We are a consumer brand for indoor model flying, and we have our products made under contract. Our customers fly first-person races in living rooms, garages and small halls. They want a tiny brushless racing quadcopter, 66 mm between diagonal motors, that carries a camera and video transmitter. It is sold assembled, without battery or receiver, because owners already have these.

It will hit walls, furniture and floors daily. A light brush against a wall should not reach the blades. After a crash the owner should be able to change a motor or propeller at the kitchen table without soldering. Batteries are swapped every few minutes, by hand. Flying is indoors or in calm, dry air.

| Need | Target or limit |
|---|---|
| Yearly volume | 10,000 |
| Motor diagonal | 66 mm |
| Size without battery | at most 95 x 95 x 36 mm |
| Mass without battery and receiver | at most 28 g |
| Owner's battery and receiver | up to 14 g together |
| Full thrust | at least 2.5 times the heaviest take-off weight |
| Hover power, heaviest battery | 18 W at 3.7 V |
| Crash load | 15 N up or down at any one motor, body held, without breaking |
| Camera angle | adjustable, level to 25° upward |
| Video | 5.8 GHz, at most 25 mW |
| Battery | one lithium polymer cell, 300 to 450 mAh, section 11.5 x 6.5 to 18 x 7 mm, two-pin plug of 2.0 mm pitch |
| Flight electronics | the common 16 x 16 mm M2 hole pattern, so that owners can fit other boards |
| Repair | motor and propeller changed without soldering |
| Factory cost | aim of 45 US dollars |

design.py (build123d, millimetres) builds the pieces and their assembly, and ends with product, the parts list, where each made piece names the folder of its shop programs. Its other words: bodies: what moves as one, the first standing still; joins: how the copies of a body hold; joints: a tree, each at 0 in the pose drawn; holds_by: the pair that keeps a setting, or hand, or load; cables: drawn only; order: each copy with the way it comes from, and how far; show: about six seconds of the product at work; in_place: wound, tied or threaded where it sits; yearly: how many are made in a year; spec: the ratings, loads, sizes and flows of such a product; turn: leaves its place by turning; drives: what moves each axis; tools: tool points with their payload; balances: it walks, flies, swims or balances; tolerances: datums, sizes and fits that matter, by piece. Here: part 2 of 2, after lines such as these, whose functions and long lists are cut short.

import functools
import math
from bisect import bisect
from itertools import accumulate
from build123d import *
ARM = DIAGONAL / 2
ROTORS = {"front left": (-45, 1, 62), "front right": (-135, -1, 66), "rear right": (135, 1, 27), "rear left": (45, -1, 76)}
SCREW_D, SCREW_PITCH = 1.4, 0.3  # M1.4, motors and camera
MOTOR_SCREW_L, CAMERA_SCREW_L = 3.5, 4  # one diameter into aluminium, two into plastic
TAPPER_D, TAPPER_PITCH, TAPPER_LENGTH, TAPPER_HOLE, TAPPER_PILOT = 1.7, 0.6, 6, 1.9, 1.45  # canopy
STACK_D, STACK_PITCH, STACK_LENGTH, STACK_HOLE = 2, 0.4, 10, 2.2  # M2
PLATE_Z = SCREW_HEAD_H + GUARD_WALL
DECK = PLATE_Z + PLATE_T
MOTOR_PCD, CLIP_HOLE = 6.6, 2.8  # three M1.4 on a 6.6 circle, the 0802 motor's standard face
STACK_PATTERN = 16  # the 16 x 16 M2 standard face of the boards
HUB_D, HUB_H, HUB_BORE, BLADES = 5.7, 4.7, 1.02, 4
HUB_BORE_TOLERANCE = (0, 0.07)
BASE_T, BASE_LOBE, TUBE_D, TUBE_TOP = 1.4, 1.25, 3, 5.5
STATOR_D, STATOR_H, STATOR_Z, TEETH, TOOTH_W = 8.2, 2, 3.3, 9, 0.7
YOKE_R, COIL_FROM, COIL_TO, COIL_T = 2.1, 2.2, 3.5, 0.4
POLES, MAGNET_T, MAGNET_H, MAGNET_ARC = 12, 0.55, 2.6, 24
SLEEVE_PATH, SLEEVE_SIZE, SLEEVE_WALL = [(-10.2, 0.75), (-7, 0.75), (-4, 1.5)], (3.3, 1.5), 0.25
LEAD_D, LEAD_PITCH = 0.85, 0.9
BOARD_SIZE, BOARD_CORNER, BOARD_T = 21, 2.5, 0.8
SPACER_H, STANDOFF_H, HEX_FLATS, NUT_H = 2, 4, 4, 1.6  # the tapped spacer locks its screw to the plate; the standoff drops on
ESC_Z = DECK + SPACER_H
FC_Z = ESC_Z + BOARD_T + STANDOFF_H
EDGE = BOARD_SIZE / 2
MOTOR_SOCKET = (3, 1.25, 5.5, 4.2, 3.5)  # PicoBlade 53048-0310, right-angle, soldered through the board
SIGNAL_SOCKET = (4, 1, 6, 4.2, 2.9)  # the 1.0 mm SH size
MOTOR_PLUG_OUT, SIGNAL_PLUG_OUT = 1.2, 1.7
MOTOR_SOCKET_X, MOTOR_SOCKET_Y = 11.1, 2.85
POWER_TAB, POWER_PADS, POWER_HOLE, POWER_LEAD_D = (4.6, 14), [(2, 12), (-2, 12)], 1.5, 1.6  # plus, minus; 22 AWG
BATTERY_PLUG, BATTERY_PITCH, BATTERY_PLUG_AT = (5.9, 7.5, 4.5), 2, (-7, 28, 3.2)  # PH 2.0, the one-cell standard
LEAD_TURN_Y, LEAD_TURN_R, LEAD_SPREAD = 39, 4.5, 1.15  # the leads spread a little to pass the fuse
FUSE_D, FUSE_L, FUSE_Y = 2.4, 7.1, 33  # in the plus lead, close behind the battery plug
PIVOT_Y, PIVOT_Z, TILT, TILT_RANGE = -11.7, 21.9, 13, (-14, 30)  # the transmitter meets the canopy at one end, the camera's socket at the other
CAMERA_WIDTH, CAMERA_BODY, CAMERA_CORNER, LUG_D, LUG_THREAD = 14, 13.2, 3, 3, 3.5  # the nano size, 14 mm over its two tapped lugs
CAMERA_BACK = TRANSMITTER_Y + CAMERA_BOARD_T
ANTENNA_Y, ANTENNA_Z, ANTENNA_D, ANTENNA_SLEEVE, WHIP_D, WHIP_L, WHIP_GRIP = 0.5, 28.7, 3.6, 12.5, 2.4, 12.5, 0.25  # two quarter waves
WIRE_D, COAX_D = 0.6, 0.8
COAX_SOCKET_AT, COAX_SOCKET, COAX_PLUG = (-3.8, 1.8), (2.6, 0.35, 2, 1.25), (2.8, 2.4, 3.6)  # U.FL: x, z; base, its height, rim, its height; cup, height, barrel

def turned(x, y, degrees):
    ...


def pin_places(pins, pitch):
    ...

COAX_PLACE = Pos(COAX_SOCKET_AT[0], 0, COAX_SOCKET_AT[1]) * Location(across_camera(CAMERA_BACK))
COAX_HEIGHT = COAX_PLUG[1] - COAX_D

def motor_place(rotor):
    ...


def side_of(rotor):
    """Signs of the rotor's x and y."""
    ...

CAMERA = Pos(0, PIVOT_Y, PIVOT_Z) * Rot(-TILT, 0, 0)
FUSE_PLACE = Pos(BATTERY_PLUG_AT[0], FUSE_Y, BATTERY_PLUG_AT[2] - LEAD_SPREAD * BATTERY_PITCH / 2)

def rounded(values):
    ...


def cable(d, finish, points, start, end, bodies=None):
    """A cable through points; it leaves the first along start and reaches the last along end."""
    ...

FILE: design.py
def motor_leads(rotor):
    """Three phases from the plug, in a loop round the stack's corner, along the arm and through the sleeve to the winding."""
    (sx, sy), height = side_of(rotor), ESC_Z + BOARD_T + MOTOR_SOCKET[4] / 2
    # for the arm at +x, +y: the middle lead's place, and the step to the next lead
    loop = [((MOTOR_SOCKET_X + MOTOR_PLUG_OUT - 0.5, MOTOR_SOCKET_Y, height), (0, -MOTOR_SOCKET[1], 0)),
            ((13.7, 3.5, 6.9), (0.2, -1.1, 0.2)), ((14.9, 5.9, 6.1), (0.6, -0.1, 0.9)),
            ((13.7, 9.3, 4), (0.3, 0.5, 0.7)), ((13.1, 11.2, 3.6), (0.8, -0.2, 0.5)), ((13.4, 13.6, 3.4), (0.9, -0.6, 0.2))]
    arm = SLEEVE_PATH + [(-COIL_FROM - 0.4, STATOR_Z - COIL_T - 0.3)]
    leads = []
    for k in (-1, 0, 1):
        points = [Vector(p) + Vector(step) * k for p, step in loop] + [Vector(*turned(ARM + u, -k * LEAD_PITCH, 45), DECK + z) for u, z in arm]
        leads.append(cable(LEAD_D, "#6f9be0 plastic", [(sx * p.X, sy * p.Y, p.Z) for p in points], (sx, 0, 0), (sx, sy, 1.4)))
    return leads


def on_camera(x, y, z):
    return (CAMERA * Pos(x, y, z)).position


def camera_wires():
    """5 V, ground, and the video to and from the overlay chip: out of the plug, under the camera's left side, and in a slack turn to the transmitter.
    They are 50 to 55 long, so that the plug goes in while the canopy is held over the frame."""
    height, wires = FC_Z + BOARD_T + SIGNAL_SOCKET[4] / 2, []
    middle, radius, low, climb = Vector(0.3, 4.2, 0), 3.4, 15.2, 0.55
    for k, (x, colour) in enumerate(zip(pin_places(*SIGNAL_SOCKET[:2]), ("#d23a32 plastic", "black plastic", "#e0c020 plastic", "#2aa886 plastic"))):
        out, up = 0.33 * (1 if k < 2 else -1), 0.33 * (1 if k % 2 == 0 else -1)
        points = [(x, 0.5 - EDGE - SIGNAL_PLUG_OUT, height), (x + 2, -14.7 - out, 12 + up), (6.9 + out, -13.3 - out, 12.5 + up), (8.1 + out, -7.5, 13.5 + up),
                  (8.6 + out, -1.5, 14.6 + up), (6 + out, 4.5 + out, 14.9 + up)]
        points += [middle + Vector(*turned(radius + out, 0, 75 + 50 * n), low + climb * n + up) for n in range(5)]
        points += [(3.4 + out, 0.6 - out, 18.2 + up)]
        pad = on_camera(4.9 + 1.36 * out, CAMERA_BACK, -1.45 + 1.36 * up)
        wires.append(cable(WIRE_D, colour, points + [pad], (0, -1, 0), (0, -1, 0.25), ["frame"] * len(points) + ["camera"]))
    return wires


def power_leads():
    """They are 54 long, with the fuse in the plus lead: they reach past the end of a stick cell that lies in the middle of the band, and turn the plug round to meet it."""
    px, py, pz = BATTERY_PLUG_AT
    top, leads = ESC_Z + BOARD_T + POWER_LEAD_D / 2, []
    turn = [Vector(px + LEAD_TURN_R, LEAD_TURN_Y) + Vector(turned(LEAD_TURN_R, 0, angle)) for angle in range(0, 181, 45)]
    for (x, y), z, colour in zip(POWER_PADS, pin_places(2, BATTERY_PITCH), ("#e03a28 plastic", "black plastic")):
        bend = [p + Vector(0, 0, pz + LEAD_SPREAD * z) for p in turn]
        points, start = [(x, y, top), (x, y + 4, top), (Vector(x, y + 4, top) + bend[0]) / 2, *bend], (0, 1, 0)
        if z < 0:  # the plus lead ends in the fuse, and a short piece goes on to the plug
            back, front = [(FUSE_PLACE * Pos(0, s * (FUSE_L / 2 - 1), 0)).position for s in (1, -1)]
            leads.append(cable(POWER_LEAD_D, colour, points + [back], start, (0, -1, 0)))
            points, start = [front], (0, -1, 0)
        leads.append(cable(POWER_LEAD_D, colour, points + [(px, py - 1, pz + z)], start, (0, -1, 0)))
    return leads


def coax():
    """Through the stop's fork, then in a slack bow that lets the camera tilt, to its plug on the transmitter."""
    bow = [(0, ANTENNA_Y, ANTENNA_Z), (0, -0.9, ANTENNA_Z), (0.8, -2.7, ANTENNA_Z), (2.7, -3.4, 28.5), (4.8, -2.6, 27.3), (5.4, -1.3, 24.7), (3.6, -1, 22)]
    end = (CAMERA * COAX_PLACE * Pos(COAX_PLUG[2], 0, COAX_HEIGHT)).position
    return cable(COAX_D, "black plastic", bow + [end], (0, -1, 0), (-1, 0, 0), ["frame"] * len(bow) + ["camera"])


# ================================================================ product
MOTOR = "brushless outrunner motor 0802, 22000 KV, 3.7 V, shaft 1"
FPV_CAMERA = "FPV nano camera, lens 2.1 mm, with video transmitter 5.8 GHz 25 mW, 5 V 1.2 W"
FIXED = (("Motor base", 1), ("Motor bush", 2), ("Motor stator", 1), ("Motor winding", 1))
BELL = (("Motor shaft", 1), ("Motor bell cap", 1), ("Motor rotor ring", 1), ("Motor magnet", POLES), ("Motor washer", 2), ("Motor clip", 1))
CAMERA_PARTS = ["Camera shell-1", "Camera lens-1", "Camera glass-1", "Camera holder-1", "Camera sensor board-1", "Video transmitter-1"]
PROPELLERS = [f"Propeller {'CCW' if spin > 0 else 'CW'}-{k // 2 + 1}" for k, (_, spin, _) in enumerate(ROTORS.values())]


def copies(piece, count, first=1):
    return [f"{piece}-{k}" for k in range(first, first + count)]


def of_motor(parts, k):
    return [copy for piece, count in parts for copy in copies(piece, count, k * count + 1)]


def thread(male, d, pitch, start, end):
    return {"male": male, "d": d, "pitch": pitch, "from": list(start), "to": list(end)}


def bought(name, material, finish, grams, **more):
    return {"bought": name, "material": material, "finish": finish, "grams": grams, **more}


def machine_screw(length):
    return bought(f"pan head screw M{SCREW_D} x {length}, cross recess, nickel plated, with nylon locking patch", "cold-heading steel C10C", "nickel", 0.05,
                  threads=[thread(True, SCREW_D, SCREW_PITCH, (0, 0, 0), (0, 0, -length))])


product = {
    "name": "Attack66 FPV racing quadcopter",
    "yearly": 10000,
    "pieces": {
        "Frame plate": {"folder": "frame_plate", "material": "FR4", "finish": "black plastic"},
        "Propeller guard": {"folder": "propeller_guard", "material": "PC", "finish": "translucent #998c7b plastic"},
        "Canopy": {"folder": "canopy", "material": "PC", "finish": "clear #4d3f30 plastic"},
        "Propeller CCW": {"folder": "propeller_ccw", "material": "PA6", "finish": "clear"},
        "Propeller CW": {"folder": "propeller_cw", "material": "PA6", "finish": "clear"},
        "Speed controller": {"folder": "speed_controller", "material": "FR4", "finish": "black plastic"},
        "Flight controller": {"folder": "flight_controller", "material": "FR4", "finish": "black plastic"},
        "Battery pad": {"folder": "battery_pad", "material": "rubber EPDM", "finish": "black rubber"},
        "Battery band": {"folder": "battery_band", "material": "silicone", "finish": "black rubber"},  # 60 Shore A
        "Motor base": bought(MOTOR, "aluminium 7075-T6", "aluminium", 0.15, threads=[
            thread(False, SCREW_D, SCREW_PITCH, (*turned(MOTOR_PCD / 2, 0, a), 0), (*turned(MOTOR_PCD / 2, 0, a), BASE_T)) for a in (0, 120, 240)]),
        "Motor bush": bought(MOTOR, "sintered bronze", "bronze", 0.025),
        "Motor stator": bought(MOTOR, "electrical steel M270-35A", "steel", 0.36),
        "Motor winding": bought(MOTOR, "copper", "copper", 0.3),
        "Motor shaft": bought(MOTOR, "stainless steel 420", "steel", 0.08),
        "Motor bell cap": bought(MOTOR, "aluminium 7075-T6", "aluminium", 0.14),
        "Motor rotor ring": bought(MOTOR, "mild steel S235", "black paint", 0.42),
        "Motor magnet": bought(MOTOR, "neodymium", "nickel", 0.02),
        "Motor washer": bought(MOTOR, "brass C260", "brass", 0.003),
        "Motor clip": bought(MOTOR, "spring steel", "blackened steel", 0.004),
        "Lead sleeve": bought("heat-shrink tube 2.4 x 6", "HDPE", "black rubber", 0.02),  # cross-linked polyolefin
        "Motor screw": machine_screw(MOTOR_SCREW_L),
        "Camera screw": machine_screw(CAMERA_SCREW_L),
        "Canopy screw": bought(f"thin head thread-forming screw {TAPPER_D} x {TAPPER_LENGTH}, cross recess, nickel plated", "cold-heading steel C10C", "nickel", 0.13,
                               threads=[thread(True, TAPPER_D, -TAPPER_PITCH, (0, 0, 0), (0, 0, -TAPPER_LENGTH))]),
        "Stack screw": bought(f"thin head screw M{STACK_D} x {STACK_LENGTH}, cross recess, black", "cold-heading steel C10C", "blackened steel", 0.24,
                              threads=[thread(True, STACK_D, STACK_PITCH, (0, 0, 0), (0, 0, -STACK_LENGTH))]),
        "Stack spacer": bought(f"nylon hexagon spacer M{STACK_D} x {SPACER_H}, tapped through", "PA6", "black plastic", 0.025,
                               threads=[thread(False, STACK_D, STACK_PITCH, (0, 0, 0), (0, 0, SPACER_H))]),
        "Stack standoff": bought(f"nylon hexagon spacer {HEX_FLATS} x {STANDOFF_H}, plain bore {STACK_HOLE}", "PA6", "black plastic", 0.05),
        "Stack nut": bought(f"nylon hexagon nut M{STACK_D}", "PA6", "black plastic", 0.02,
                            threads=[thread(False, STACK_D, STACK_PITCH, (0, 0, 0), (0, 0, NUT_H))]),
        # Plugs and sockets are heat-proof nylon with tinned brass contacts, each drawn as one solid
        "Motor socket": bought("board socket PicoBlade 53048-0310, 3 pins, 1.25 mm, side entry, through-hole", "PA6", "#e2d6b8 plastic", 0.07),
        "Motor plug": bought("crimp plug, 3 pins, 1.25 mm", "PA6", "white plastic", 0.05),
        "Stack socket": bought("board-to-board socket, 2 x 5 pins, 0.8 mm", "PA6", "black plastic", 0.05),
        "Stack header": bought("board-to-board header, 2 x 5 pins, 0.8 mm", "PA6", "black plastic", 0.04),
        "Camera socket": bought("board socket SH, 4 pins, 1.0 mm, side entry", "PA6", "#e2d6b8 plastic", 0.08),
        "Receiver socket": bought("board socket SH, 4 pins, 1.0 mm, side entry", "PA6", "#e2d6b8 plastic", 0.08),
        "Camera plug": bought("crimp plug SH, 4 pins, 1.0 mm", "PA6", "white plastic", 0.05),
        "Battery plug": bought("battery plug PH, 2 solid pins, 2.0 mm", "PA6", "white plastic", 0.2),
        "Lead fuse": bought(f"axial fuse 15 A, quick-acting, {FUSE_D} x {FUSE_L}, in shrink tube", "HDPE", "black rubber", 0.1),  # the tube is what shows
        "Camera shell": bought(FPV_CAMERA, "ABS", "#a8161c plastic", 0.65, threads=[
            thread(False, SCREW_D, SCREW_PITCH, (s * CAMERA_WIDTH / 2, 0, 0), (s * (CAMERA_WIDTH / 2 - LUG_THREAD), 0, 0)) for s in (1, -1)]),
        "Camera lens": bought(FPV_CAMERA, "PC", "black plastic", 0.55),
        "Camera glass": bought(FPV_CAMERA, "glass", "#1e2a24 plastic", 0.1),
        "Camera holder": bought(FPV_CAMERA, "ABS", "black plastic", 0.25),
        "Camera sensor board": bought(FPV_CAMERA, "FR4", "#4a4238 plastic", 0.7),
        "Video transmitter": bought(FPV_CAMERA, "FR4", "#2a2622 plastic", 0.7),
        "Antenna": bought("sleeve dipole antenna 5.8 GHz", "rubber", "black rubber", 0.5),  # coaxial cable and a brass sleeve in shrink tube
        "Antenna plug": bought("coaxial plug U.FL, right-angle, crimped on the antenna's cable", "phosphor bronze", "gold", 0.03),
    },
    "tolerances": {name: {"features": [{"at": [-HUB_BORE / 2, 0, HUB_H / 2], "size": list(HUB_BORE_TOLERANCE)}]} for name in ("Propeller CCW", "Propeller CW")},
    "bodies": {"frame": ["Frame plate-1"],
               **{f"{rotor} rotor": of_motor(BELL, k) + [PROPELLERS[k]] for k, rotor in enumerate(ROTORS)},
               "camera": CAMERA_PARTS + copies("Camera screw", 2) + ["Antenna plug-1"]},
    "joins": [*[[propeller, f"Motor shaft-{k}", "press"] for k, propeller in enumerate(PROPELLERS, 1)],
              *[[copy, "Speed controller-1", "solder"] for copy in copies("Motor socket", 4) + ["Stack socket-1"]],
              *[[copy, "Flight controller-1", "solder"] for copy in ("Stack header-1", "Camera socket-1", "Receiver socket-1")],
              ["Video transmitter-1", "Camera sensor board-1", "solder"],
              # The plugs hold by their contact springs and a friction ramp, and pull out by hand
              *[[f"Motor plug-{k}", f"Motor socket-{k}", "press"] for k in range(1, 5)], ["Camera plug-1", "Camera socket-1", "press"],
              ["Antenna plug-1", "Video transmitter-1", "press"],
              ["Antenna-1", "Canopy-1", "snap"],  # its tip goes into the tail's hole, then its sleeve swings up between the jaws
              *[[copy, "Frame plate-1", "glue"] for copy in copies("Battery pad", 4)]],
    "joints": [*[{"name": f"{rotor} propeller", "type": "hinge", "on": "frame", "moves": f"{rotor} rotor",
                  "at": rounded(motor_place(rotor).position + Vector(0, 0, STATOR_Z)), "axis": [0, 0, 1]} for rotor in ROTORS],
               {"name": "camera tilt", "type": "hinge", "on": "frame", "moves": "camera", "at": [0, PIVOT_Y, PIVOT_Z], "axis": [-1, 0, 0],
                "range": [angle - TILT for angle in TILT_RANGE], "holds_by": ["Canopy-1", "Camera shell-1"]}],
    # 0.43 mN m an ampere: 2 A lasting, 4 A at full throttle, 50,000 rpm under load
    "drives": [{"joint": f"{rotor} propeller", "by": [f"Motor stator-{k}", f"Motor rotor ring-{k}"], "rated": 0.00086, "peak": 0.0017, "speed": 300000}
               for k, rotor in enumerate(ROTORS, 1)],
    "tools": [{"on": "Frame plate-1", "at": [0, 0, PLATE_Z], "payload_kg": 0.014}],  # the owner's cell of up to 450 mAh, and the receiver
    "balances": True,
    # Rails:
    #   VBAT  3.0 to 4.35 V, 16 A at most: the owner's cell, battery plug, fuse, power leads, speed controller; on to the flight controller by the stack header
    #   +5V   0.45 A: step-up on the flight controller; feeds the LED, the camera socket, the receiver socket and the regulator
    #   +3V3  0.1 A: regulator on the flight controller; feeds the processor, the gyroscope and the overlay chip
    # Each motor: three half bridges on the speed controller, its motor socket, three blue leads; its position is read from the idle phase.
    # Camera and transmitter: camera socket, four wires. Antenna: coaxial cable, plugged on the transmitter.
    "cables": [*[lead for rotor in ROTORS for lead in motor_leads(rotor)], *camera_wires(), *power_leads(), coax()],
    "order": [
        {"put": ["Frame plate-1"]},
        {"put": ["Battery band-1"], "in_place": "opened"},  # folded through the slot and over the tongue's head, behind which it hangs captive
        {"put": copies("Battery pad", 4), "from": [0, 0, -1], "travel": 10},
        *[{"put": of_motor(FIXED + BELL, k), "from": [0, 0, 1], "travel": 15} for k in range(4)],
        {"put": copies("Lead sleeve", 4), "in_place": "threaded"},  # on the leads before their plugs go on, then shrunk
        *[{"put": [f"Propeller guard-{k}"], "from": [0, 0, -1], "travel": 25} for k in range(1, 5)],
        {"put": copies("Motor screw", 12), "from": [0, 0, -1], "travel": 10},
        {"put": copies("Stack screw", 4), "from": [0, 0, -1], "travel": 15},
        {"put": copies("Stack spacer", 4), "from": [0, 0, 1], "travel": 15},
        {"group": "speed controller", "steps": [{"put": ["Speed controller-1"]},
                                                *[{"put": [copy], "from": [0, 0, 1], "travel": 10} for copy in copies("Motor socket", 4) + ["Stack socket-1"]]]},
        {"put": ["@speed controller"], "from": [0, 0, 1], "travel": 20},
        {"put": ["Battery plug-1", "Lead fuse-1"], "from": [0, 1, 0], "travel": 20},
        {"put": copies("Stack standoff", 4), "from": [0, 0, 1], "travel": 15},
        *[{"put": [f"Motor plug-{k}"], "path": [[4 * side_of(rotor)[0], 0, 0], [0, 0, 25]]} for k, rotor in enumerate(ROTORS, 1)],
        {"group": "flight controller", "steps": [{"put": ["Flight controller-1"]},
                                                 {"put": ["Camera socket-1", "Receiver socket-1"], "from": [0, 0, 1], "travel": 10},
                                                 {"put": ["Stack header-1"], "from": [0, 0, -1], "travel": 10}]},
        {"put": ["@flight controller"], "from": [0, 0, 1], "travel": 20},
        {"put": copies("Stack nut", 4), "from": [0, 0, 1], "travel": 10},
        {"group": "canopy", "steps": [{"put": ["Canopy-1"]},
                                      {"put": ["Antenna-1"], "turn": {"at": [0, ANTENNA_Y + ANTENNA_SLEEVE + WHIP_L - 2, ANTENNA_Z], "axis": [1, 0, 0], "angle": 15},
                                       "path": [[0, -4, -1], [0, 0, -35]]},
                                      {"put": CAMERA_PARTS, "path": [[0, 3.5, 0], [0, 0, -35]]},
                                      {"put": ["Camera screw-1"], "from": [1, 0, 0], "travel": 15},
                                      {"put": ["Camera screw-2"], "from": [-1, 0, 0], "travel": 15},
                                      {"put": ["Antenna plug-1"], "from": [0, *rounded(turned(1, 0, -TILT))], "travel": 30}]},  # through the open back
        {"put": ["Camera plug-1"], "path": [[0, -4, 0], [0, 0, 20]]},  # on the camera's own wires, with the finished canopy held over the frame
        {"put": ["@canopy"], "from": [0, 0, 1], "travel": 35},
        {"put": copies("Canopy screw", 3), "from": [0, 0, -1], "travel": 12},
        {"put": PROPELLERS, "from": [0, 0, 1], "travel": 15},
    ],
    "show": [{"move": {"camera tilt": 10}, "seconds": 0.8},
             *[{"move": {f"{rotor} propeller": spin * turns * 360 for rotor, (_, spin, _) in ROTORS.items()}, "seconds": seconds, "steady": True}
               for turns, seconds in ((2, 1.5), (12, 3))],
             {"move": {"camera tilt": -8}, "seconds": 0.7}],
    "spec": {"grams": 25, "size": [89, 89, None], "volts": 3.7, "watts": 18, "mates": [["Frame plate-1", f"holes {STACK_PATTERN}"]]},
}
